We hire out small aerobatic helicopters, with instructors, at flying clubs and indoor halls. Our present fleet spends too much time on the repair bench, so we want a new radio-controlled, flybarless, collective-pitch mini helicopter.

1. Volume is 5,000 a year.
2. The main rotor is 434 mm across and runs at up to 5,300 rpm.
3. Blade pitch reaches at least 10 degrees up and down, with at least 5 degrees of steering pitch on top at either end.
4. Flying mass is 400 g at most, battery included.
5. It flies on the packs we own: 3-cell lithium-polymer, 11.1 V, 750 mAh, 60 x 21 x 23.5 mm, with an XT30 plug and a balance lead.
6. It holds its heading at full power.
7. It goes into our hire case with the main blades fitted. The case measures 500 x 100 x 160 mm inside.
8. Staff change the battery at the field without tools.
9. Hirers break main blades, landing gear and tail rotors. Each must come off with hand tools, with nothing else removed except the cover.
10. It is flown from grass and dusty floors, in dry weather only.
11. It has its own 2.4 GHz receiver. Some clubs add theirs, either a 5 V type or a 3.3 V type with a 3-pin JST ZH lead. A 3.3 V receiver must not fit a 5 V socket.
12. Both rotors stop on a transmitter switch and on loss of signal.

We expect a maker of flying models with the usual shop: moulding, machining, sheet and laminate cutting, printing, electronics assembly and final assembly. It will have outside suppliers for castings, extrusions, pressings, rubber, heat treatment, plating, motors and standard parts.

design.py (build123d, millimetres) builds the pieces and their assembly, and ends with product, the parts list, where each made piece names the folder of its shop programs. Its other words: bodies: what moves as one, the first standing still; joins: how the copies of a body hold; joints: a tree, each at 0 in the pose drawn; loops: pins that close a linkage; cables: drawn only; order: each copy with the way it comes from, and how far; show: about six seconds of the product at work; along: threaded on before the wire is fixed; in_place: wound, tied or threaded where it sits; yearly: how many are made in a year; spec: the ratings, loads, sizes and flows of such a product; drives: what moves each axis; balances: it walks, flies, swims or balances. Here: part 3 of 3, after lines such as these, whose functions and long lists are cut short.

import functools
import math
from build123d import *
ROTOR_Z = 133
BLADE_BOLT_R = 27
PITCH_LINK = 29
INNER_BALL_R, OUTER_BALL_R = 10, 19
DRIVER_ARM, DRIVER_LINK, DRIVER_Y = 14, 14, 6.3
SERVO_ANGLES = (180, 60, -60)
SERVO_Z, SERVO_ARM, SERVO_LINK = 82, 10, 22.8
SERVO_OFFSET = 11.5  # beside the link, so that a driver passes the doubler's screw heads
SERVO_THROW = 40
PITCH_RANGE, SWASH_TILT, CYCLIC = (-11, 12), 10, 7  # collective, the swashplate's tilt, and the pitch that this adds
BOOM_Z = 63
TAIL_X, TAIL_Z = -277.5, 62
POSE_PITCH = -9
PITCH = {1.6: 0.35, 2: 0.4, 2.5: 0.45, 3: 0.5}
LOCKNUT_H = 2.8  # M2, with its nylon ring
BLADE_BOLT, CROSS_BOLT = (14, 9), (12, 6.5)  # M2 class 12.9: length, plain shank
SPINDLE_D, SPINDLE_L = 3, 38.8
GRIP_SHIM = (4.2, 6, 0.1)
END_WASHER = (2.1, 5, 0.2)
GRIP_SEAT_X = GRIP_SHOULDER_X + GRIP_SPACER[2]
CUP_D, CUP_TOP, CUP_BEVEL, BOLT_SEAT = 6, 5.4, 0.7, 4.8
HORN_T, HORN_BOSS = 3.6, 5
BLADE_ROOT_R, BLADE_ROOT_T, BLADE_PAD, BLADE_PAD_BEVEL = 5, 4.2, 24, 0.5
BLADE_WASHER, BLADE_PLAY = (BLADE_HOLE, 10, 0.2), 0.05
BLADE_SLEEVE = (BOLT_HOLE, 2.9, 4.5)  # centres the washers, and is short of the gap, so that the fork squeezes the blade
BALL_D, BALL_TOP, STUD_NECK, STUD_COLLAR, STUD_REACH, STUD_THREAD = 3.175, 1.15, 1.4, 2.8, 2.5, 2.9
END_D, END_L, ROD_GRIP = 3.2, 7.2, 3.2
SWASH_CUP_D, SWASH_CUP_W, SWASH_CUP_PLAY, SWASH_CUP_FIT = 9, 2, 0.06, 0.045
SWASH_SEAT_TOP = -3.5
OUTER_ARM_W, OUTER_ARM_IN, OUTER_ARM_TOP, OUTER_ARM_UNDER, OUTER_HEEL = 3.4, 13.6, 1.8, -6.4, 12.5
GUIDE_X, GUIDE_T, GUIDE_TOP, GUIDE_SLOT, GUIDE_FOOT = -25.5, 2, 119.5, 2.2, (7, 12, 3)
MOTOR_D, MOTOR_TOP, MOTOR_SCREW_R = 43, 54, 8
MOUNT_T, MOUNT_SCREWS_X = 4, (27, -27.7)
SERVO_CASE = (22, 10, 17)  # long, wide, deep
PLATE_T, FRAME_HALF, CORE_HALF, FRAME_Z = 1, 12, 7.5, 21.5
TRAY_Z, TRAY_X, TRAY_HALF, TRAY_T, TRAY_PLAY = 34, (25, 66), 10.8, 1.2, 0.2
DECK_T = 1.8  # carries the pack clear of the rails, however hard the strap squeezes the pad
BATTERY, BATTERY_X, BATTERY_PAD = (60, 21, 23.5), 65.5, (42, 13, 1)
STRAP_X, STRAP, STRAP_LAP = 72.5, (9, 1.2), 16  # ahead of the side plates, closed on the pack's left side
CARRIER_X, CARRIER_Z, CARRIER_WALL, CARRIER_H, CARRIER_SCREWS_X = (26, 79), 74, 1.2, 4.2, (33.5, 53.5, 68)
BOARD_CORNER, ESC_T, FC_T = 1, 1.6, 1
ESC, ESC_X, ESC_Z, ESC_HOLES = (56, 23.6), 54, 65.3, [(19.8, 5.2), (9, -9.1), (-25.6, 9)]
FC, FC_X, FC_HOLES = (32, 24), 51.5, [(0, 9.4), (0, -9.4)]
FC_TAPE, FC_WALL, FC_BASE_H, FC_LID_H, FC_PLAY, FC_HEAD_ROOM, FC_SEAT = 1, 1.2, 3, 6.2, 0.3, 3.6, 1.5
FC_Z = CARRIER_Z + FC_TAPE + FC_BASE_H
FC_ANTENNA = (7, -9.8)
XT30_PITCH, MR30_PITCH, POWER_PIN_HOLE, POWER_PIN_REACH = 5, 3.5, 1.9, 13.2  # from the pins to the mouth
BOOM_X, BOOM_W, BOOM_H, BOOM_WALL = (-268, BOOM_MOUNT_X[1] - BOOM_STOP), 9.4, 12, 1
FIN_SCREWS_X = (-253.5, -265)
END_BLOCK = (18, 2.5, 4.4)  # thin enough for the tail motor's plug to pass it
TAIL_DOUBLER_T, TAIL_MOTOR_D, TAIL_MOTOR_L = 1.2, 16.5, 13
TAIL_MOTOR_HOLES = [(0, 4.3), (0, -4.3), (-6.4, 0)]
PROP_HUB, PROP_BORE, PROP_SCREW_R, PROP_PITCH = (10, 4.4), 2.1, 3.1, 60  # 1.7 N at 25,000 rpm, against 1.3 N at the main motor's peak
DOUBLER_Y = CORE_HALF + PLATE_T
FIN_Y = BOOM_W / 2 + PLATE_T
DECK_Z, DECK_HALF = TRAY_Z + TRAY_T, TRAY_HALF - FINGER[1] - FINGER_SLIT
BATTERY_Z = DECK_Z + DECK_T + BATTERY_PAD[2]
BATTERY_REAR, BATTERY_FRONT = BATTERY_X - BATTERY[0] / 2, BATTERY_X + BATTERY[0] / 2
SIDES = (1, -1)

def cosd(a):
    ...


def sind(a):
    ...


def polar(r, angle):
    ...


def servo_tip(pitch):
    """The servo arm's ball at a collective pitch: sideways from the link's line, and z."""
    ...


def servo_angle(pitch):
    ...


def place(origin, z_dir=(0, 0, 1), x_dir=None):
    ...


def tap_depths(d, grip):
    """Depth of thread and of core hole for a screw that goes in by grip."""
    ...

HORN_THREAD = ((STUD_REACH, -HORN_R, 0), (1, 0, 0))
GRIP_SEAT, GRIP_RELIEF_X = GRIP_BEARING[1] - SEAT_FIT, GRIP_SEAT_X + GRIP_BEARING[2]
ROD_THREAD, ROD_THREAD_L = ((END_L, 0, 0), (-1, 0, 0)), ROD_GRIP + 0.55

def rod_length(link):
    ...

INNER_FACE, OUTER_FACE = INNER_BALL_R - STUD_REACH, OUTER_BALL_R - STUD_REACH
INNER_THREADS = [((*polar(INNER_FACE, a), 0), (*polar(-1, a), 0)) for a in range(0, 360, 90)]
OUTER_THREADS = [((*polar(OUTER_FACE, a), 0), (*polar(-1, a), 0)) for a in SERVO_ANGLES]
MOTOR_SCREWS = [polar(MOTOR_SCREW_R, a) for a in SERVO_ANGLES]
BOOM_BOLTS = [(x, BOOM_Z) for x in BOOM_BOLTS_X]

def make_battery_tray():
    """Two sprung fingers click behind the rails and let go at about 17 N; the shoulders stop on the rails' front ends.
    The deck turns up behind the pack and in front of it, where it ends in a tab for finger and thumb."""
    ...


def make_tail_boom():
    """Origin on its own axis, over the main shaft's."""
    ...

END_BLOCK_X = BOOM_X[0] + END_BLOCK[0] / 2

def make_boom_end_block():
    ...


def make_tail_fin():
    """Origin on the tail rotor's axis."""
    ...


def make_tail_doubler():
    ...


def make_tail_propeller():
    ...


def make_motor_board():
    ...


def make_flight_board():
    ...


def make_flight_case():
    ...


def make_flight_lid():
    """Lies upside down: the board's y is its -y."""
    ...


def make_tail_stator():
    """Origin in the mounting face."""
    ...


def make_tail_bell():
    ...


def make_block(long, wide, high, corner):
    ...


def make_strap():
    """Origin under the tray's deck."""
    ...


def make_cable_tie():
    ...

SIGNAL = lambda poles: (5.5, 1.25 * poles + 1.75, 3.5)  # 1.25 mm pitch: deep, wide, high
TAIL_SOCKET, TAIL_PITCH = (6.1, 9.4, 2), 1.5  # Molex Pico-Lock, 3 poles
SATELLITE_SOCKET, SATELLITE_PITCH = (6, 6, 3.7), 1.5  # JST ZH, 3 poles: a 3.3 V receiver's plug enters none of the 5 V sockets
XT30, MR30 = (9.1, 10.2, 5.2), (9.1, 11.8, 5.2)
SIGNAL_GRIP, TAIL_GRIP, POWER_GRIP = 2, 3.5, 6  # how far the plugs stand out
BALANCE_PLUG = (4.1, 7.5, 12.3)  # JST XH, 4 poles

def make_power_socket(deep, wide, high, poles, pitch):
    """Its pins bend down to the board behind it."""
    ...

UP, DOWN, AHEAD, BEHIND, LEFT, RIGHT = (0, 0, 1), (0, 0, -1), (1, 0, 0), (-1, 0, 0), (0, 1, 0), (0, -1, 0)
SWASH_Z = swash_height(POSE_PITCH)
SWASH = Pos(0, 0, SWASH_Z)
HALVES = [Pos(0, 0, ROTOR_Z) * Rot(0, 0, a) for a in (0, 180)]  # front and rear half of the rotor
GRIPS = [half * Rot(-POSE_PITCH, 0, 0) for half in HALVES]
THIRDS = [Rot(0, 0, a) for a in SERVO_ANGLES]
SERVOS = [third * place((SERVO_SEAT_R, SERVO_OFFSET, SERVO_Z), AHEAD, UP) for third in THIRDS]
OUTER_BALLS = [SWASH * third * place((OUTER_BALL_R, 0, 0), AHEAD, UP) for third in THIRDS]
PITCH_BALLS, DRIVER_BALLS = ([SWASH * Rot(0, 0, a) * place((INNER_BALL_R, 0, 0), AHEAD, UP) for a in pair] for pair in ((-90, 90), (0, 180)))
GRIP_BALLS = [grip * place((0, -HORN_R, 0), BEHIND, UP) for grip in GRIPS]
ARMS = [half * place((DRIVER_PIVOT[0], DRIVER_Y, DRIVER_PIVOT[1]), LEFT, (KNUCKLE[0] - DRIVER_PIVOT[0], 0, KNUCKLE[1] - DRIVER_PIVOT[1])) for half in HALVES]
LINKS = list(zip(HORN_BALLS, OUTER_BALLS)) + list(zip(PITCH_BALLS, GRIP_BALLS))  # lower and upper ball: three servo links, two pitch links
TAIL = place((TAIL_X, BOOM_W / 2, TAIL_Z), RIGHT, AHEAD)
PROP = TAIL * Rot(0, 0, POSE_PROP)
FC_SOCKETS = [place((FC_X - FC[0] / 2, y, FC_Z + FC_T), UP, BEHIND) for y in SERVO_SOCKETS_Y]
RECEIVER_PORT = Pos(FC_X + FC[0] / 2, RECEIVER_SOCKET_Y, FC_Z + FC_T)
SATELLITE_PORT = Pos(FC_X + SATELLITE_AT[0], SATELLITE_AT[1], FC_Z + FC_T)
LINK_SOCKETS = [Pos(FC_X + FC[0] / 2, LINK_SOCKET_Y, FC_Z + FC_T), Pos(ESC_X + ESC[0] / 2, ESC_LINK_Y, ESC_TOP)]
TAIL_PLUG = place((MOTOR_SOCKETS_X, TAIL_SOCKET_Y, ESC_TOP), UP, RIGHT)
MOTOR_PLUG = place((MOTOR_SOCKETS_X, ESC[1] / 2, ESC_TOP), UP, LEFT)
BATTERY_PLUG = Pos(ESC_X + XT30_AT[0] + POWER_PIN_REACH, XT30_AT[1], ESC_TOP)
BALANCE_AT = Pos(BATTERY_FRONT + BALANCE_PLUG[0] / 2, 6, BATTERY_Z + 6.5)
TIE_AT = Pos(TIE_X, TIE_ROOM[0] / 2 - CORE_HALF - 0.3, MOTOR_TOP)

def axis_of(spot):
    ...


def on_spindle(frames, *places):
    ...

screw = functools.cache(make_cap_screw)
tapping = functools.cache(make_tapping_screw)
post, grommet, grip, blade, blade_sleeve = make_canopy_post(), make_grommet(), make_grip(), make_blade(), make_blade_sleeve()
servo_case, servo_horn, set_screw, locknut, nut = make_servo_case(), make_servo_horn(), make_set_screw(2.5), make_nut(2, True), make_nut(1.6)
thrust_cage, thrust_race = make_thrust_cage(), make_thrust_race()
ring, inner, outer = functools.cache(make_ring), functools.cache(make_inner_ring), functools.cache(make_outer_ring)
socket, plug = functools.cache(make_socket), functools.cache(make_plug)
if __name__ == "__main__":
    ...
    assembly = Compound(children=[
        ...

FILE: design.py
        *[p * thrust_cage for p in on_spindle(HALVES, GRIP_RELIEF_X + GRIP_SHIM[2])],  # Thrust cage
        *[p * thrust_race for p in on_spindle(HALVES, SPINDLE_L / 2 - 0.8)],  # Thrust race
        *[p * ring(*END_WASHER) for p in on_spindle(HALVES, SPINDLE_L / 2)],  # Spindle washer
        *[p * screw(2, 6) for p in on_spindle(HALVES, SPINDLE_L / 2 + END_WASHER[2])],  # Spindle screw
        *[p * grip for p in GRIPS],  # Blade grip
        *[p * Pos(BLADE_BOLT_R, 0, 0) * blade for p in GRIPS],  # Main blade
        *[p * Pos(BLADE_BOLT_R, 0, -BLADE_SLEEVE[2] / 2) * blade_sleeve for p in GRIPS],  # Blade sleeve
        *[p * Pos(BLADE_BOLT_R, 0, z) * ring(*BLADE_WASHER) for p in GRIPS for z in (BLADE_ROOT_T / 2, -BLADE_ROOT_T / 2 - BLADE_WASHER[2])],  # Blade washer
        *[p * Pos(BLADE_BOLT_R, 0, BOLT_SEAT) * screw(2, BLADE_BOLT[0]) for p in GRIPS],  # Blade bolt
        *[p * place((BLADE_BOLT_R, 0, -BOLT_SEAT), DOWN) * locknut for p in GRIPS],  # Blade nut

        Pos(0, 0, BOOM_Z) * make_tail_boom(),  # Tail boom-1
        *[place((x, -DOUBLER_Y, z), RIGHT) * screw(1.6, 16) for x, z in BOOM_BOLTS],  # Boom bolt
        Pos(END_BLOCK_X, BOOM_W / 2 - BOOM_WALL - END_BLOCK[1] / 2, BOOM_Z) * make_boom_end_block(),  # Boom end block-1
        TAIL * Pos(0, 0, -PLATE_T) * make_tail_fin(),  # Tail fin-1
        TAIL * Pos(0, 0, -PLATE_T - TAIL_DOUBLER_T) * make_tail_doubler(),  # Tail doubler-1
        *[place((x, FIN_Y + TAIL_DOUBLER_T, BOOM_Z), LEFT) * screw(1.6, 6) for x in FIN_SCREWS_X],  # Fin screw
        *[place((TAIL_X + x, FIN_Y + TAIL_DOUBLER_T, TAIL_Z + z), LEFT) * screw(1.6, 4) for x, z in TAIL_MOTOR_HOLES],  # Tail motor screw
        TAIL * make_tail_stator(),  # Tail motor stator-1
        PROP * make_tail_bell(),  # Tail motor bell-1
        PROP * Pos(0, 0, TAIL_MOTOR_L) * make_tail_propeller(),  # Tail propeller-1
        *[PROP * Pos(0, s * PROP_SCREW_R, TAIL_MOTOR_L + PROP_HUB[1]) * screw(1.6, 6) for s in SIDES],  # Propeller screw

        Pos(ESC_X, 0, ESC_Z) * make_motor_board(),  # Motor board-1
        *[place((ESC_X + x, y, ESC_Z), DOWN) * tapping(6) for x, y in ESC_HOLES],  # Motor board screw
        BATTERY_PLUG * make_power_socket(*XT30, 2, XT30_PITCH),  # Battery socket-1
        BATTERY_PLUG * plug(*XT30, POWER_GRIP),  # Battery plug-1
        MOTOR_PLUG * make_power_socket(*MR30, 3, MR30_PITCH),  # Main motor socket-1
        MOTOR_PLUG * plug(*MR30, POWER_GRIP),  # Main motor plug-1
        TAIL_PLUG * socket(*TAIL_SOCKET),  # Tail motor socket-1
        TAIL_PLUG * plug(*TAIL_SOCKET, TAIL_GRIP),  # Tail motor plug-1
        TIE_AT * make_cable_tie(),  # Cable tie-1
        Pos(FC_X, 0, CARRIER_Z) * make_block(FC[0], FC[1] - 2, FC_TAPE, 0.1),  # Damping tape-1
        Pos(FC_X, 0, CARRIER_Z + FC_TAPE) * make_flight_case(),  # Flight case-1
        Pos(FC_X, 0, FC_Z) * make_flight_board(),  # Flight board-1
        place((FC_X, 0, FC_Z + FC_LID_H), DOWN, AHEAD) * make_flight_lid(),  # Flight lid-1
        *[place((FC_X + x, y, FC_Z - FC_SEAT), DOWN) * tapping(6) for x, y in FC_HOLES],  # Flight case screw
        *[p * socket(*SIGNAL(3)) for p in FC_SOCKETS + [RECEIVER_PORT]],  # Signal socket
        SATELLITE_PORT * socket(*SATELLITE_SOCKET),  # Satellite socket-1
        *[p * plug(*SIGNAL(3), SIGNAL_GRIP) for p in FC_SOCKETS],  # Servo plug
        *[p * socket(*SIGNAL(5)) for p in LINK_SOCKETS],  # Link socket
        *[p * plug(*SIGNAL(5), SIGNAL_GRIP) for p in LINK_SOCKETS],  # Link plug
        Pos(0, 0, TRAY_Z) * make_battery_tray(),  # Battery tray-1
        Pos(BATTERY_X, 0, DECK_Z + DECK_T) * make_block(*BATTERY_PAD, 0.1),  # Battery pad-1
        Pos(BATTERY_X, 0, BATTERY_Z) * make_block(*BATTERY, 2),  # Battery-1
        BALANCE_AT * make_block(*BALANCE_PLUG, 0.3),  # Balance plug-1
        Pos(STRAP_X, 0, DECK_Z) * make_strap(),  # Battery strap-1
    ])


# ---- The product

def n(piece, *numbers):
    return [f"{piece}-{k}" for k in numbers]


def upto(piece, last, first=1):
    return n(piece, *range(first, last + 1))


def made(piece, material, finish, **more):
    return {piece: {"folder": piece.lower().replace(" ", "_"), "material": material, "finish": finish, **more}}


def bought(what, *pieces, **more):
    return {piece: {"bought": what, **more} for piece in pieces}

def threads(spots, d, depth, male=False, pitch=None):
    return [{"male": male, "d": d, "pitch": pitch or PITCH[d], "from": list(at), "to": list(Vector(at) + Vector(way) * depth)} for at, way in spots]


def shanked(piece, length, shank):
    return bought(f"socket cap screw M2 x {length}, class 12.9, plain shank {shank} long", piece, finish="blackened steel", material="steel",
                  threads=threads([((0, 0, -shank), DOWN)], 2, length - shank, True))


def put(copies, way=None, travel=None):
    return {"put": [copies] if isinstance(copies, str) else copies, **({"from": list(way), "travel": travel or 20} if way else {})}


def lead_in(copy, *moves):
    """Several straight moves, from its place outward."""
    return {"put": [copy], "path": [list(move) for move in moves]}


def flanks(piece, each, travel=15):
    """The copies on the left, then those on the right."""
    return [put(upto(piece, each), LEFT, travel), put(upto(piece, 2 * each, each + 1), RIGHT, travel)]


def group(name, *steps):
    return {"group": name, "steps": list(steps)}


def back(way):
    return tuple(-v for v in way)


def hinge(name, on, moves, spot, **more):
    return {"name": name, "type": "hinge", "on": on, "moves": moves, "at": list(spot.position), "axis": axis_of(spot), **more}


def cable(d, finish, start, *points, end):
    """Leaves its first point along start and meets its last along end."""
    p = [Vector(q) for q in points]
    ways = [Vector(start), *((b - a).normalized() + (c - b).normalized() for a, b, c in zip(p, p[1:], p[2:])), Vector(end)]
    return {"d": d, "finish": finish, "through": [["frame", list(q), list(way.normalized())] for q, way in zip(p, ways)]}


ALLOY, HARD_ALLOY, STAINLESS = "aluminium 6061-T6", "aluminium 7075-T6", "stainless steel 303"
CARBON = "phenolic laminate"
BLACK, CARBON_BLACK, SILVER = "black plastic", "#1b1b1d plastic", "aluminium"
STUD_THREADS = threads([((0, 0, -STUD_REACH), DOWN)], 1.6, STUD_THREAD, True)
rod_threads = lambda link: threads([((0, 0, s * rod_length(link) / 2), (0, 0, -s)) for s in SIDES], 1.6, ROD_THREAD_L, True)
ENDS, SERVO_NAMES = ("front", "rear"), ("rear", "left", "right")
OUTWARD = [tuple(half.x_axis.direction) for half in HALVES]
LINK_NAMES = [f"{name} servo link" for name in SERVO_NAMES] + [f"{name} pitch link" for name in ENDS]
LINK_RODS = upto("Servo rod", 3) + upto("Pitch rod", 2)
SOCKETS = list(zip(n("Link end", 1, 3, 5, 7, 9), n("Ball stud", 1, 2, 3, 6, 7)))  # the other eyes snap over their balls too, as the studs go in
PACK = "lithium-polymer battery pack 3S 11.1 V 750 mAh 45C with balance lead"
MAIN_MOTOR = "brushless outrunner motor 43 mm, 11.1 V 270 W, 650 rpm/V"  # 0.35 N m takes 24 A, and 5,300 rpm leaves 2.9 V for the losses
TAIL_MOTOR = "brushless outrunner motor 16.5 mm, 11.1 V 40 W, 2900 rpm/V"
SERVO = "digital micro servo with metal gears and arm, 5 V, 0.2 N m, 0.06 s for 60 deg, 1.3 A stalled"
LAG = 90

COLLECTIVE = lambda pitch: [servo_angle(pitch) - servo_angle(POSE_PITCH)] * 3


def tilted(pitch, toward):
    """The servos' angles at a collective pitch, with the swashplate raised by its full tilt toward a bearing."""
    rises = (servo_tip(pitch)[1] - SERVO_Z + OUTER_BALL_R * sind(SWASH_TILT) * cosd(a - toward) for a in SERVO_ANGLES)
    return [max(-SERVO_THROW, min(SERVO_THROW, math.degrees(math.asin(rise / SERVO_ARM)))) - servo_angle(POSE_PITCH) for rise in rises]


def flying(turns, servos, seconds):
    moves = {"main rotor": 360 * turns, "tail rotor": 1440 * turns, **{f"{name} servo": angle for name, angle in zip(SERVO_NAMES, servos)}}
    return {"move": moves, "seconds": seconds, "steady": True}


def servo_lead(third, socket, *way):
    """Three cores from the servo's side to its plug."""
    return [cable(0.8, finish, third.y_axis.direction, (third * Pos(-2, SERVO_OFFSET + SERVO_CASE[1] / 2, 67 + 0.8 * k)).position, *((x, y, z + 0.8 * k) for x, y, z in way),
                  (socket * Pos(SIGNAL_GRIP, 1.25 * k, 1.75)).position, end=AHEAD) for k, finish in zip((-1, 0, 1), ("orange plastic", "red plastic", "brown plastic"))]


def power_pin(plug, across):
    return (plug * Pos(POWER_GRIP, across, XT30[2] / 2)).position


def motor_lead(k, finish):
    """Up from the motor's base, forward outside the left side plate, and round into the plug, each wire on a slant of its own."""
    r, slant, root, pin = 6.9, (0, 20, 35)[k], Vector(*polar(17, 62 + 9 * k), MOTOR_TOP), power_pin(MOTOR_PLUG, MR30_PITCH * (1 - k))
    on_bend = lambda a: pin + Vector(-r * (1 - cosd(a)) * cosd(slant), r * sind(a), -r * (1 - cosd(a)) * sind(slant))
    return cable(2.3, finish, UP, root, root + Vector(2.4, 0.6, 5.6), root + Vector(8, 2.4, 8.2), (25 + k, 22.5 + k / 4, 66.5 - 2.6 * k), on_bend(90), on_bend(45), pin, end=RIGHT)


PHASES = ("red plastic", BLACK, "yellow plastic")

product = {
    "name": "RC flybarless mini helicopter",
    "yearly": 5000,
    "pieces": {
        **made("Canopy", "PETG", "#3fe277 plastic", flexible=True),
        **made("Canopy catch", "ABS", BLACK),
        **made("Main blade", "PA6-GF30", "#4a4c57 plastic"),
        **made("Blade sleeve", "brass C360", "brass"),
        **made("Hub", HARD_ALLOY, SILVER),
        **made("Blade grip", HARD_ALLOY, SILVER, threads=threads([HORN_THREAD], 1.6, HORN_BOSS)),
        **made("Spindle", "alloy steel 42CrMo4", "steel"),
        **made("Damper", "rubber NBR", "black rubber"),
        **made("Stepped washer", "brass C360", "brass"),
        **made("Grip spacer", STAINLESS, "stainless steel"),
        **made("Ball stud", STAINLESS, "stainless steel", threads=STUD_THREADS),
        **made("Guide stud", STAINLESS, "stainless steel", threads=STUD_THREADS),
        **made("Link end", "acetal (POM)", BLACK, threads=threads([ROD_THREAD], 1.6, tap_depths(1.6, ROD_GRIP)[0])),
        **made("Servo rod", "stainless steel 304", "stainless steel", threads=rod_threads(SERVO_LINK)),
        **made("Pitch rod", STAINLESS, "blackened steel", threads=rod_threads(PITCH_LINK)),
        **made("Driver arm", HARD_ALLOY, SILVER),
        **made("Driver link", "acetal (POM)", BLACK),
        **made("Swash ball", STAINLESS, "stainless steel"),
        **made("Swash cup", "phosphor bronze", "bronze"),
        **made("Swash inner ring", HARD_ALLOY, SILVER, threads=threads(INNER_THREADS, 1.6, INNER_FACE - SWASH_CUP_D / 2)),
        **made("Swash outer ring", HARD_ALLOY, SILVER, threads=threads(OUTER_THREADS, 1.6, OUTER_FACE - OUTER_ARM_IN)),
        **made("Swash guide", "PA6-GF30", BLACK),
        **made("Main shaft", "alloy steel 42CrMo4", "steel"),
        **made("Shaft collar", ALLOY, SILVER),
        **made("Motor mount", ALLOY, SILVER),
        **made("Servo mount", ALLOY, SILVER),
        **made("Bearing block", ALLOY, SILVER),
        **made("Boom mount", ALLOY, SILVER),
        **made("Gear mount", ALLOY, "black"),
        **made("Frame spacer", ALLOY, "black"),
        **made("Canopy post", ALLOY, SILVER),
        **made("Side plate", CARBON, CARBON_BLACK),
        **made("Rear doubler", CARBON, CARBON_BLACK),
        **made("Middle brace", CARBON, CARBON_BLACK),
        **made("Battery floor", CARBON, CARBON_BLACK),
        **made("Battery tray", "PA6-GF30", BLACK),
        **made("Tail fin", CARBON, CARBON_BLACK),
        **made("Battery rail", "PA6", BLACK),
        **made("Electronics carrier", "PA6", BLACK),
        **made("Landing gear", "PA6", BLACK),
        **made("Tail propeller", "PA6", BLACK),
        **made("Tail boom", "aluminium 6063-T6", "black"),
        **made("Boom end block", ALLOY, SILVER),
        **made("Tail doubler", ALLOY, "black"),
        **made("Flight case", "ABS", BLACK),
        **made("Flight lid", "ABS", BLACK),
        **made("Flight board", "FR4", "green plastic"),
        **made("Motor board", "FR4", "green plastic"),

        **bought(MAIN_MOTOR, "Main motor stator", finish="black", material="aluminium", grams=9, threads=threads([((x, y, 0), DOWN) for x, y in MOTOR_SCREWS], 2.5, 3.8)),
        **bought(MAIN_MOTOR, "Main motor winding", finish="copper", material="copper", grams=33),
        **bought(MAIN_MOTOR, "Main motor bell", finish="black", material="steel", grams=21),
        **bought(TAIL_MOTOR, "Tail motor stator", finish="black", material="aluminium", grams=5, threads=threads([((x, y, 0), UP) for x, y in TAIL_MOTOR_HOLES], 1.6, 2.6)),
        **bought(TAIL_MOTOR, "Tail motor bell", finish="black", material="steel", grams=3.5, threads=threads([((0, s * PROP_SCREW_R, TAIL_MOTOR_L), DOWN) for s in SIDES], 1.6, 2.1)),
        **bought(SERVO, "Servo", finish=BLACK, material="PA6-GF30", grams=7.5),
        **bought(SERVO, "Servo arm", finish=BLACK, material="PA6-GF30", grams=0.6),
        **bought(PACK, "Battery", finish="#2a2a2e plastic", material="PVC", grams=60),
        **bought(PACK, "Balance plug", finish="white plastic", material="PA6", grams=0.3),
        **bought("cable tie 1.8 wide", "Cable tie", finish=BLACK, material="PA6", grams=0.05, flexible=True),
        **bought("hook-and-loop strap 9 wide, 1.2 thick", "Battery strap", finish="black rubber", material="fabric", grams=0.6, flexible=True),
        **bought("self-adhesive foam pad 42 x 13 x 1", "Battery pad", finish="black rubber", material="foam", grams=0.2),
        **bought("double-sided damping foam tape 32 x 22 x 1", "Damping tape", finish="grey rubber", material="foam", grams=0.3),
        **bought("rubber canopy grommet 2.4 x 4.6", "Grommet", finish="black rubber", material="rubber", grams=0.1),
        **bought("XT30PW-M board connector, 30 A", "Battery socket", finish="yellow plastic", material="PA6", grams=0.8),
        **bought("XT30U-F connector, 30 A", "Battery plug", finish="yellow plastic", material="PA6", grams=0.8),
        **bought("MR30PW-M board connector, 3 poles, 30 A", "Main motor socket", finish="yellow plastic", material="PA6", grams=1),
        **bought("MR30-FB connector, 3 poles, 30 A", "Main motor plug", finish="yellow plastic", material="PA6", grams=1),
        **bought("Molex Pico-Lock 1.5 mm header, 3 poles, side entry, 3.5 A", "Tail motor socket", finish="white plastic", material="PA6", grams=0.2),
        **bought("Molex Pico-Lock 1.5 mm plug, 3 poles, 3.5 A", "Tail motor plug", finish="white plastic", material="PA6", grams=0.1),
        **bought("Hirose DF13 header, 3 poles, side entry, 2.5 A", "Signal socket", finish="white plastic", material="PA6", grams=0.1),
        **bought("JST ZH header S3B-ZR, 3 poles, side entry, 1 A", "Satellite socket", finish="white plastic", material="PA6", grams=0.1),
        **bought("Hirose DF13 plug, 3 poles, 2.5 A", "Servo plug", finish="white plastic", material="PA6", grams=0.05),
        **bought("Hirose DF13 header, 5 poles, side entry, 2.5 A", "Link socket", finish="white plastic", material="PA6", grams=0.1),
        **bought("Hirose DF13 plug, 5 poles, 2.5 A", "Link plug", finish="white plastic", material="PA6", grams=0.05),
        **bought("BEARING 684", "Shaft bearing outer", "Shaft bearing inner"),
        **bought("ball bearing MR63ZZ 3x6x2.5", "Grip bearing outer", "Grip bearing inner", finish="steel", material="steel"),
        **bought("flanged ball bearing MF52ZZ 2x5x2.5", "Driver bearing outer", "Driver bearing inner", finish="steel", material="steel"),
        **bought("ball bearing 6701ZZ 12x18x4", "Swash bearing outer", "Swash bearing inner", finish="steel", material="steel"),
        **bought("thrust ball bearing F3-6M 3x6x2.8", "Thrust cage", "Thrust race", finish="steel", material="steel"),
        **bought("slit PTFE sleeve 1.5x2x5", "Guide sleeve", finish="white plastic", material="PTFE", flexible=True),
        **bought("shim washer 4.2x6x0.1", "Grip shim", finish="steel", material="steel"),
        **bought("shim washer 2.1x5x0.2", "Spindle washer", finish="steel", material="steel"),
        **bought("shim washer 2x3.5x0.3", "Pivot shim", finish="steel", material="steel"),
        **bought("shim washer 2x3.5x0.4", "Centre shim", finish="steel", material="steel"),
        **bought("self-adhesive PET shim washer 3x10x0.2", "Blade washer", finish=BLACK, material="PET"),
        **bought("ISO2338 2x8", "Knuckle pin"),
        **bought("ISO4762 M1.6x3", "Gear mount screw", finish="blackened steel"),
        **bought("ISO4762 M1.6x4", "Plate screw", "Doubler screw", "Post screw", "Servo screw", "Tail motor screw", finish="blackened steel"),
        **bought("ISO4762 M1.6x5", "Servo mount screw", finish="blackened steel"),
        **bought("ISO4762 M1.6x6", "Fin screw", "Propeller screw", "Guide screw", finish="blackened steel"),
        **bought("ISO4762 M1.6x8", "Spacer screw", "Landing gear screw", finish="blackened steel"),
        **bought("ISO4762 M1.6x16", "Boom bolt", finish="blackened steel"),
        **bought("ISO4762 M2x6", "Spindle screw", finish="blackened steel"),
        **bought("ISO4762 M2x10", "Pivot screw", finish="blackened steel"),
        **shanked("Blade bolt", *BLADE_BOLT),
        **shanked("Cross bolt", *CROSS_BOLT),
        **bought("socket cap screw M2.5 x 7", "Motor screw", finish="blackened steel", material="steel", threads=threads([((0, 0, 0), DOWN)], 2.5, 7, True)),
        **bought("ISO4026 M3x2.5", "Set screw", finish="blackened steel"),
        **bought("nylon-insert lock nut M2, 2.8 high", "Cross bolt nut", "Blade nut", finish="zinc steel", material="steel", threads=threads([((0, 0, 0), UP)], 2, LOCKNUT_H)),
        **bought("ISO4032 M1.6", "Servo arm nut"),
        **bought("TAPPING 1.7x5", "Plate tapping screw", finish="blackened steel"),
        **bought("TAPPING 1.7x6", "Flight case screw", "Motor board screw", finish="blackened steel"),
    },
    "bodies": {
        "frame": ["Side plate-1"],
        "rotor": ["Main shaft-1", "Main motor bell-1", "Shaft collar-1", "Set screw-1", "Hub-1", "Spindle-1", *upto("Shaft bearing inner", 3),
                  *(c for piece in ("Cross bolt", "Cross bolt nut", "Damper", "Stepped washer", "Grip spacer", "Thrust race", "Spindle washer", "Spindle screw", "Centre shim", "Pivot screw") for c in upto(piece, 2)),
                  *(c for piece in ("Grip bearing inner", "Driver bearing inner", "Pivot shim") for c in upto(piece, 4))],
        "swash ball": ["Swash ball-1"],
        "swash inner": ["Swash inner ring-1", "Swash bearing inner-1", *upto("Swash cup", 2), *upto("Ball stud", 9, 6)],
        "swash outer": ["Swash outer ring-1", "Swash bearing outer-1", "Guide stud-1", *n("Ball stud", 4, 5)],
        "guide sleeve": ["Guide sleeve-1"],
        "tail rotor": ["Tail motor bell-1", "Tail propeller-1", *upto("Propeller screw", 2)],
        **{f"{end} grip": [f"Blade grip-{k}", f"Grip shim-{k}", f"Thrust cage-{k}", f"Blade bolt-{k}", f"Blade nut-{k}", f"Ball stud-{k + 9}",
                           *n("Grip bearing outer", 2 * k - 1, 2 * k)] for k, end in enumerate(ENDS, 1)},
        **{f"{end} blade": [f"Main blade-{k}", f"Blade sleeve-{k}", *n("Blade washer", 2 * k - 1, 2 * k)] for k, end in enumerate(ENDS, 1)},
        **{f"{end} driver arm": [f"Driver arm-{k}", f"Knuckle pin-{k}", *n("Driver bearing outer", 2 * k - 1, 2 * k)] for k, end in enumerate(ENDS, 1)},
        **{f"{end} driver link": [f"Driver link-{k}"] for k, end in enumerate(ENDS, 1)},
        **{f"{name} servo arm": [f"Servo arm-{k}", f"Ball stud-{k}", f"Servo arm nut-{k}"] for k, name in enumerate(SERVO_NAMES, 1)},
        **{name: [rod, *n("Link end", 2 * k - 1, 2 * k)] for k, (name, rod) in enumerate(zip(LINK_NAMES, LINK_RODS), 1)},
    },
    # every screw, stud and plain nut in metal takes blue threadlock
    "joins": [
        *([ring, "Main motor stator-1", "press"] for ring in upto("Shaft bearing outer", 2)),
        *([f"Grip bearing outer-{k}", f"Blade grip-{(k + 1) // 2}", "press"] for k in range(1, 5)),
        *([f"Driver bearing outer-{k}", f"Driver arm-{(k + 1) // 2}", "press"] for k in range(1, 5)),
        *([f"{a}-{k}", f"{b}-{k}", "glue"] for a, b in (("Knuckle pin", "Driver arm"), ("Blade sleeve", "Main blade")) for k in (1, 2)),
        *([f"Blade washer-{k}", f"Main blade-{(k + 1) // 2}", "glue"] for k in range(1, 5)),
        *([cup, "Swash inner ring-1", "press"] for cup in upto("Swash cup", 2)),
        # retaining compound: a press that held by itself would bind the thin rings
        ["Swash bearing inner-1", "Swash inner ring-1", "glue"], ["Swash bearing outer-1", "Swash outer ring-1", "glue"], ["Shaft bearing outer-3", "Bearing block-1", "glue"],
        *([end, ball, "snap"] for end, ball in SOCKETS),
        *([f"Grommet-{k}", other, "snap"] for k in (1, 2) for other in ("Canopy-1", f"Canopy post-{k}")),
        ["Canopy catch-1", "Canopy-1", "glue"],
        *(["Battery tray-1", rail, "snap"] for rail in upto("Battery rail", 2)),
        ["Battery pad-1", "Battery tray-1", "glue"], ["Battery strap-1", "Battery-1", "tie"], ["Battery strap-1", "Battery tray-1", "tie"],
        ["Cable tie-1", "Motor mount-1", "tie"], ["Boom mount-1", "Tail boom-1", "clamp"],
        ["Damping tape-1", "Electronics carrier-1", "glue"], ["Damping tape-1", "Flight case-1", "glue"],
        *([socket, "Motor board-1", "solder"] for socket in ("Battery socket-1", "Main motor socket-1", "Tail motor socket-1", "Link socket-2")),
        *([socket, "Flight board-1", "solder"] for socket in (*upto("Signal socket", 4), "Satellite socket-1", "Link socket-1")),
        # plugs are pushed in by hand, and held by their contacts or latch
        *([f"{name} plug-1", f"{name} socket-1", "press"] for name in ("Battery", "Main motor", "Tail motor")),
        *([f"Servo plug-{k}", f"Signal socket-{k}", "press"] for k in (1, 2, 3)),
        *([f"Link plug-{k}", f"Link socket-{k}", "press"] for k in (1, 2)),
    ],
    "joints": [
        hinge("main rotor", "frame", "rotor", place((0, 0, MOTOR_TOP), DOWN)),
        hinge("tail rotor", "frame", "tail rotor", TAIL),
        *(hinge(f"{name} servo", "frame", f"{name} servo arm", servo * Rot(180, 0, 0), range=[a - servo_angle(POSE_PITCH) for a in (-SERVO_THROW, SERVO_THROW)])
          for name, servo in zip(SERVO_NAMES, SERVOS)),
        {"name": "collective", "type": "slide", "on": "rotor", "moves": "swash ball", "at": [0, 0, SWASH_Z], "axis": UP},
        {"name": "cyclic", "type": "ball", "on": "swash ball", "moves": "swash inner", "at": [0, 0, SWASH_Z], "axis": UP},
        hinge("swash bearing", "swash inner", "swash outer", SWASH * Pos(0, 0, SWASH_SEAT_TOP - 2)),
        {"name": "guide sleeve", "type": "slide", "on": "swash outer", "moves": "guide sleeve", "at": [GUIDE_X, 0, SWASH_Z], "axis": BEHIND},
        *(hinge(f"{end} feathering", "rotor", f"{end} grip", half * place((GRIP_SEAT_X, 0, 0), BEHIND),
                range=[PITCH_RANGE[0] - CYCLIC - POSE_PITCH, PITCH_RANGE[1] + CYCLIC - POSE_PITCH]) for end, half in zip(ENDS, HALVES)),
        *(hinge(f"{end} lag", f"{end} grip", f"{end} blade", grip * Pos(BLADE_BOLT_R, 0, 0), range=[-LAG, LAG], holds_by=[f"Blade washer-{2 * k - 1}", f"Blade grip-{k}"])
          for k, (end, grip) in enumerate(zip(ENDS, GRIPS), 1)),
        *(hinge(f"{end} driver", "rotor", f"{end} driver arm", arm) for end, arm in zip(ENDS, ARMS)),
        *(hinge(f"{end} knuckle", f"{end} driver arm", f"{end} driver link", arm * Pos(DRIVER_ARM, 0, 0)) for end, arm in zip(ENDS, ARMS)),
        *({"name": name, "type": "ball", "on": on, "moves": name, "at": list(low.position), "axis": list((high.position - low.position).normalized())}
          for name, on, (low, high) in zip(LINK_NAMES, [f"{name} servo arm" for name in SERVO_NAMES] + ["swash inner"] * 2, LINKS)),
    ],
    "loops": [
        *({"between": [name, on], "type": "ball", "at": list(high.position), "axis": axis_of(high)}
          for name, on, (low, high) in zip(LINK_NAMES, ["swash outer"] * 3 + [f"{end} grip" for end in ENDS], LINKS)),
        *({"between": [f"{end} driver link", "swash inner"], "type": "ball", "at": list(ball.position), "axis": axis_of(ball)} for end, ball in zip(ENDS, DRIVER_BALLS)),
        {"between": ["frame", "guide sleeve"], "type": "slot", "at": [GUIDE_X, 0, SWASH_Z], "axis": AHEAD, "along": UP},
    ],
    "drives": [
        {"joint": "main rotor", "by": ["Main motor stator-1", "Main motor bell-1"], "rated": 0.15, "peak": 0.35, "speed": 5300 * 6},
        {"joint": "tail rotor", "by": ["Tail motor stator-1", "Tail motor bell-1"], "rated": 0.006, "peak": 0.012, "speed": 25000 * 6},
        *({"joint": f"{name} servo", "by": [f"Servo-{k}", f"Servo arm-{k}"], "rated": 0.1, "peak": 0.2, "speed": 1000} for k, name in enumerate(SERVO_NAMES, 1)),
    ],
    "balances": True,  # it flies
    "order": [
        *(group(f"{end} grip",
                put(f"Blade grip-{k}"),
                put([f"Grip bearing outer-{2 * k - 1}", f"Grip bearing inner-{2 * k - 1}"], back(out)),
                put(f"Grip spacer-{k}", out, 25),
                put([f"Grip bearing outer-{2 * k}", f"Grip bearing inner-{2 * k}"], out, 25),
                put(f"Grip shim-{k}", out),
                put([f"Thrust cage-{k}", f"Thrust race-{k}"], out)) for k, (end, out) in enumerate(zip(ENDS, OUTWARD), 1)),
        *(group(f"{end} driver",
                put(f"Driver arm-{k}"),
                put([f"Driver bearing outer-{2 * k - 1}", f"Driver bearing inner-{2 * k - 1}"], back(axis_of(arm))),
                put(f"Centre shim-{k}", axis_of(arm)),
                put([f"Driver bearing outer-{2 * k}", f"Driver bearing inner-{2 * k}"], axis_of(arm))) for k, (end, arm) in enumerate(zip(ENDS, ARMS), 1)),
        *(group(f"{end} pivot",  # stacked on the screw, which carries the shims to the hub
                put(f"Pivot screw-{k}"),
                *(put(part, back(axis_of(arm))) for part in (f"Pivot shim-{2 * k}", f"@{end} driver", f"Pivot shim-{2 * k - 1}"))) for k, (end, arm) in enumerate(zip(ENDS, ARMS), 1)),
        group("head",
              put("Hub-1"),
              *(put(f"Damper-{k}", out) for k, out in enumerate(OUTWARD, 1)),
              put("Spindle-1", AHEAD, 45),
              *(put(part, out, 30) for k, (end, out) in enumerate(zip(ENDS, OUTWARD), 1)
                for part in (f"Stepped washer-{k}", f"@{end} grip", f"Spindle washer-{k}", f"Spindle screw-{k}")),
              *(put(f"@{end} pivot", axis_of(arm)) for end, arm in zip(ENDS, ARMS))),
        group("swashplate",
              put("Swash inner ring-1"),
              *(put(f"Ball stud-{k}", axis_of(ball)) for k, ball in enumerate(PITCH_BALLS, 6)),
              *(put(part, axis_of(ball)) for k, ball in enumerate(DRIVER_BALLS, 1) for part in (f"Driver link-{k}", f"Ball stud-{k + 7}")),
              *(put(part, DOWN) for part in ("Swash cup-1", "Swash ball-1", "Swash cup-2", ["Swash bearing outer-1", "Swash bearing inner-1"], "Swash outer ring-1"))),
        *(group(name, put(rod), *(put(f"Link end-{2 * k - j}", (a.position - b.position).normalized()) for j, a, b in ((1, low, high), (0, high, low))))
          for k, (name, rod, (low, high)) in enumerate(zip(LINK_NAMES, LINK_RODS, LINKS), 1)),
        *(group(f"{name} servo", put([f"Servo-{k}", f"Servo arm-{k}"]), put(f"Ball stud-{k}", axis_of(servo)), put(f"Servo arm nut-{k}", back(axis_of(servo)), 25))
          for k, (name, servo) in enumerate(zip(SERVO_NAMES, SERVOS), 1)),
        group("block", put("Bearing block-1"), put(["Shaft bearing outer-3", "Shaft bearing inner-3"], DOWN)),
        group("stator", put(["Main motor stator-1", "Main motor winding-1"]),
              *(put([f"Shaft bearing outer-{k}", f"Shaft bearing inner-{k}"], way) for k, way in ((1, UP), (2, DOWN)))),
        *(group(f"{name} doubler", put(f"Rear doubler-{k}"), put(f"Canopy post-{k}", way), put(f"Post screw-{k}", back(way))) for k, name, way in ((1, "left", LEFT), (2, "right", RIGHT))),
        group("motor board", put("Motor board-1"), put(["Battery socket-1", "Main motor socket-1"], UP), put(["Tail motor socket-1", "Link socket-2"], UP)),
        group("carrier", put("Electronics carrier-1"), put("@motor board", DOWN), put(upto("Motor board screw", 3), DOWN)),
        group("flight unit", put("Flight board-1"), put([*upto("Signal socket", 4), "Satellite socket-1", "Link socket-1"], UP), put("Flight case-1", DOWN), put("Flight lid-1", UP),
              put(upto("Flight case screw", 2), DOWN), put(upto("Servo plug", 3), BEHIND)),
        group("tail",
              put("Tail boom-1"), lead_in("Boom end block-1", (0, -1.2, 0), (-25, 0, 0)), put("Tail fin-1", LEFT), put("Tail doubler-1", LEFT), put(upto("Fin screw", 2), LEFT),
              put(["Tail motor stator-1", "Tail motor bell-1"], RIGHT), put(upto("Tail motor screw", 3), LEFT),
              put("Tail propeller-1", RIGHT), put(upto("Propeller screw", 2), RIGHT)),
        group("battery", put("Battery tray-1"), put("Battery pad-1", UP), put(["Battery-1", "Balance plug-1"], UP), {"put": ["Battery strap-1"], "in_place": "wound"}),
        *(group(f"{end} blade", put(f"Main blade-{k}"), put(f"Blade sleeve-{k}", back(axis_of(grip))),
                put(f"Blade washer-{2 * k - 1}", axis_of(grip)), put(f"Blade washer-{2 * k}", back(axis_of(grip)))) for k, (end, grip) in enumerate(zip(ENDS, GRIPS), 1)),
        group("canopy", put("Canopy-1"), lead_in("Canopy catch-1", (0, 0, 8), (-140, 0, 0)), *flanks("Grommet", 1)),

        put("@stator"), put("Main motor bell-1", DOWN),
        put("Main shaft-1", UP, 30), put("Cross bolt-2", BEHIND, 35), put("Cross bolt nut-2", AHEAD, 25),
        put("Motor mount-1", UP, 80), put(upto("Motor screw", 3), UP),
        put("Servo mount-1", UP, 80), put(upto("Servo mount screw", 3), UP),
        put("Shaft collar-1", UP, 80), put("Set screw-1", BEHIND, 35),
        put("@block", UP, 50),
        put("@left doubler", LEFT), put("Boom mount-1", RIGHT, 30), put("@right doubler", RIGHT), *flanks("Doubler screw", 4),
        put(upto("Frame spacer", 3), LEFT), put("Side plate-1", LEFT), put([*upto("Spacer screw", 3), *upto("Plate screw", 2)], LEFT),
        put([*upto("Gear mount", 2), "Middle brace-1"], RIGHT, 40), put("Battery floor-1", RIGHT, 40), put(upto("Battery rail", 2), AHEAD, 50),
        put(upto("Frame spacer", 6, 4), RIGHT), put("Side plate-2", RIGHT), put([*upto("Spacer screw", 6, 4), *upto("Plate screw", 4, 3)], RIGHT),
        put("@carrier", AHEAD, 60), *flanks("Gear mount screw", 4), *flanks("Plate tapping screw", 5),
        *(step for k, (name, servo, third) in enumerate(zip(SERVO_NAMES, SERVOS, THIRDS), 1) for step in (
            lead_in(f"@{name} servo", third.x_axis.direction * 2.5, (0, 30 if name == "left" else -30, 0)),
            put(n("Servo screw", 2 * k - 1, 2 * k), axis_of(servo), 12))),
        put("Main motor plug-1", LEFT),
        put("@swashplate", UP, 40),
        *(lead_in(f"@{name}", Vector(axis_of(low)) * 2.9, (0, 0, 50)) for name, (low, high) in zip(LINK_NAMES[:3], LINKS)),
        *(put(stud, axis_of(ball), 25) for stud, ball in zip(("Guide stud-1", "Ball stud-4", "Ball stud-5"), OUTER_BALLS)),
        put("Guide sleeve-1", BEHIND), lead_in("Swash guide-1", (-8, 0, 0), (0, 0, 30)), put(upto("Guide screw", 2), UP, 35),
        put("@head", UP, 30), put("Cross bolt-1", BEHIND), put("Cross bolt nut-1", AHEAD, 25),
        *(put(f"Knuckle pin-{k}", axis_of(arm)) for k, arm in enumerate(ARMS, 1)),
        *(put(f"@{name}", axis_of(low)) for name, (low, high) in zip(LINK_NAMES[3:], LINKS[3:])),
        *(put(f"Ball stud-{k}", axis_of(ball)) for k, ball in enumerate(GRIP_BALLS, 10)),
        put("Landing gear-1", DOWN), put(upto("Landing gear screw", 4), DOWN),
        put("@tail", BEHIND, 30), put(upto("Boom bolt", 2), RIGHT, 25), put("Tail motor plug-1", RIGHT), {"put": ["Cable tie-1"], "in_place": "tied"},
        put("Damping tape-1", UP), put("@flight unit", UP), put(upto("Link plug", 2), AHEAD),
        *(step for k, (end, out, grip) in enumerate(zip(ENDS, OUTWARD, GRIPS), 1) for step in (
            put(f"@{end} blade", out), put(f"Blade bolt-{k}", axis_of(grip)), lead_in(f"Blade nut-{k}", Vector(axis_of(grip)) * -5, (0, 25, 0)))),
        put("@battery", AHEAD, 80), put("Battery plug-1", AHEAD),
        put("@canopy", AHEAD, 170),
    ],
    "show": [
        flying(0, COLLECTIVE(PITCH_RANGE[1]), 0.8),
        flying(0, COLLECTIVE(PITCH_RANGE[0]), 0.8),
        flying(1, tilted(PITCH_RANGE[0], 0), 0.9),
        flying(2, tilted(PITCH_RANGE[0], 180), 0.9),
        flying(3, tilted(PITCH_RANGE[1], 90), 1),
        flying(4, tilted(PITCH_RANGE[1], 0), 0.9),
        flying(5, COLLECTIVE(POSE_PITCH), 1),
    ],
    # Supply rails
    #   11.1 V, 30 A peak: the battery (33 A), by two 16 AWG leads and the XT30 plug, to the motor board: a 40 A fuse for both motors, a 5 A fuse after it
    #     for the tail, and a 4 A fuse beside it for the converter, so that servos and radio outlive a fault in a motor;
    #     the pack has no protection of its own: the motor board measures its voltage and cuts the throttle at 3.15 V a cell
    #   5 V, 5 A, of which 4.2 A are asked at the peak: the motor board's converter, by two pairs of the five-core link, to the flight board and its servo sockets
    #   3.3 V, 0.15 A: a regulator on each board, for processors, gyro and radio
    # Loads and inputs
    #   main motor, governed at 5,300 rpm at most and held to 24 A by its shunt: six N-channel switches with gate drivers, three 18 AWG wires and the MR30 plug; sensorless, no brake
    #   tail motor, held to 4 A by its shunt, 3.3 A in each wire: a second such bridge, the Pico-Lock plug and three 26 AWG wires through the boom; sensorless, no brake
    #   three servos, 1.3 A peak each: timer outputs of the flight board, a three-core lead each
    #   other receivers: a 5 V port with the servos' plug and pin-out, and a 3.3 V satellite port with a JST ZH plug
    #   gyro, accelerometer and radio sit on the flight board; hold switch and loss of signal cut both throttles
    "cables": [
        *(cable(2.6, finish, (1, 0, 1), (BATTERY_FRONT, pin.Y, 55), (BATTERY_FRONT + 2.5, pin.Y, 61), (BATTERY_FRONT, pin.Y, 67), pin, end=BEHIND)
          for finish, pin in zip(PHASES, (power_pin(BATTERY_PLUG, s * XT30_PITCH / 2) for s in SIDES))),
        cable(1, "white plastic", AHEAD, (BATTERY_FRONT, 4, 60.3), (BALANCE_AT * Pos(1.3, -1.5, BALANCE_PLUG[2])).position, end=DOWN),
        *(motor_lead(k, finish) for k, finish in enumerate(PHASES)),
        *(cable(1, finish, RIGHT, (TAIL_PLUG * Pos(TAIL_GRIP, -TAIL_PITCH * k, TAIL_SOCKET[2] / 2)).position, (41.5 - 1.4 * k, -19 + k, 67), (35, -20.5 + k, 64.5),
                (22, -18.5 + k, 60.5), (6, -17.5 + k, 59.5), (-8, -17 + k, 59.3), (-14.5 + 0.7 * k, -11.5 + 0.7 * k, 59), (-19.2, -6.7 + k, 58.8),
                (TIE_AT * Pos(0, k, MOUNT_T + 0.7)).position, (-24, -5.8 + k, 58.9), (-31, -2 + k, 63), (-39, k, BOOM_Z + 3.2), (-70, k, BOOM_Z + 3.2), (-240, k, BOOM_Z + 3.2),
                (-264, 1.6 + 0.85 * k, BOOM_Z + 2.9), (TAIL_X + 6.4, 2.9 + 0.4 * k, TAIL_Z + 4.5 - 0.7 * k), end=BEHIND) for k, finish in zip((-1, 0, 1), PHASES)),
        *(cable(0.8, finish, AHEAD, (LINK_SOCKETS[1] * Pos(SIGNAL_GRIP, 1.25 * k, 1.75)).position, (87.5, 6.4 + k, 72.5), (81, 5.6 + 0.9 * k, 78.5),
                (LINK_SOCKETS[0] * Pos(SIGNAL_GRIP, 1.25 * k, 1.75)).position, end=BEHIND) for k, finish in enumerate(("red plastic", "red plastic", BLACK, BLACK, "white plastic"), -2)),
        *servo_lead(THIRDS[0], FC_SOCKETS[0], (7, -22, 67), (17, -17, 69), (24, -8, 76.5)),
        *servo_lead(THIRDS[1], FC_SOCKETS[1], (-19.5, 13, 67), (-10, 23.5, 67), (8, 23, 68), (18, 15, 72), (24, 8, 78)),
        *servo_lead(THIRDS[2], FC_SOCKETS[2], (18.5, 10, 70), (22.5, 3.5, 77)),
        cable(0.8, "grey plastic", UP, (FC_X + FC_ANTENNA[0], FC_ANTENNA[1], FC_Z + FC_T), (FC_X + FC_ANTENNA[0], FC_ANTENNA[1], FC_Z + FC_LID_H),
              (FC_X + 2, -9, 89), (FC_X - 18, -8, 89.5), end=BEHIND),
    ],
    "spec": {"grams": 345, "volts": 11.1, "loads": [  # each blade's pull at 5,300 rpm, and full negative thrust on the ground
        *({"on": f"Main blade-{k}", "newtons": 430, "way": out, "at": list((half * Pos(BLADE_BOLT_R + BLADE_PAD, 0, 0)).position)} for k, (half, out) in enumerate(zip(HALVES, OUTWARD), 1)),
        {"on": "Hub-1", "newtons": 18, "way": DOWN, "at": [0, 0, ROTOR_Z]}]},
}
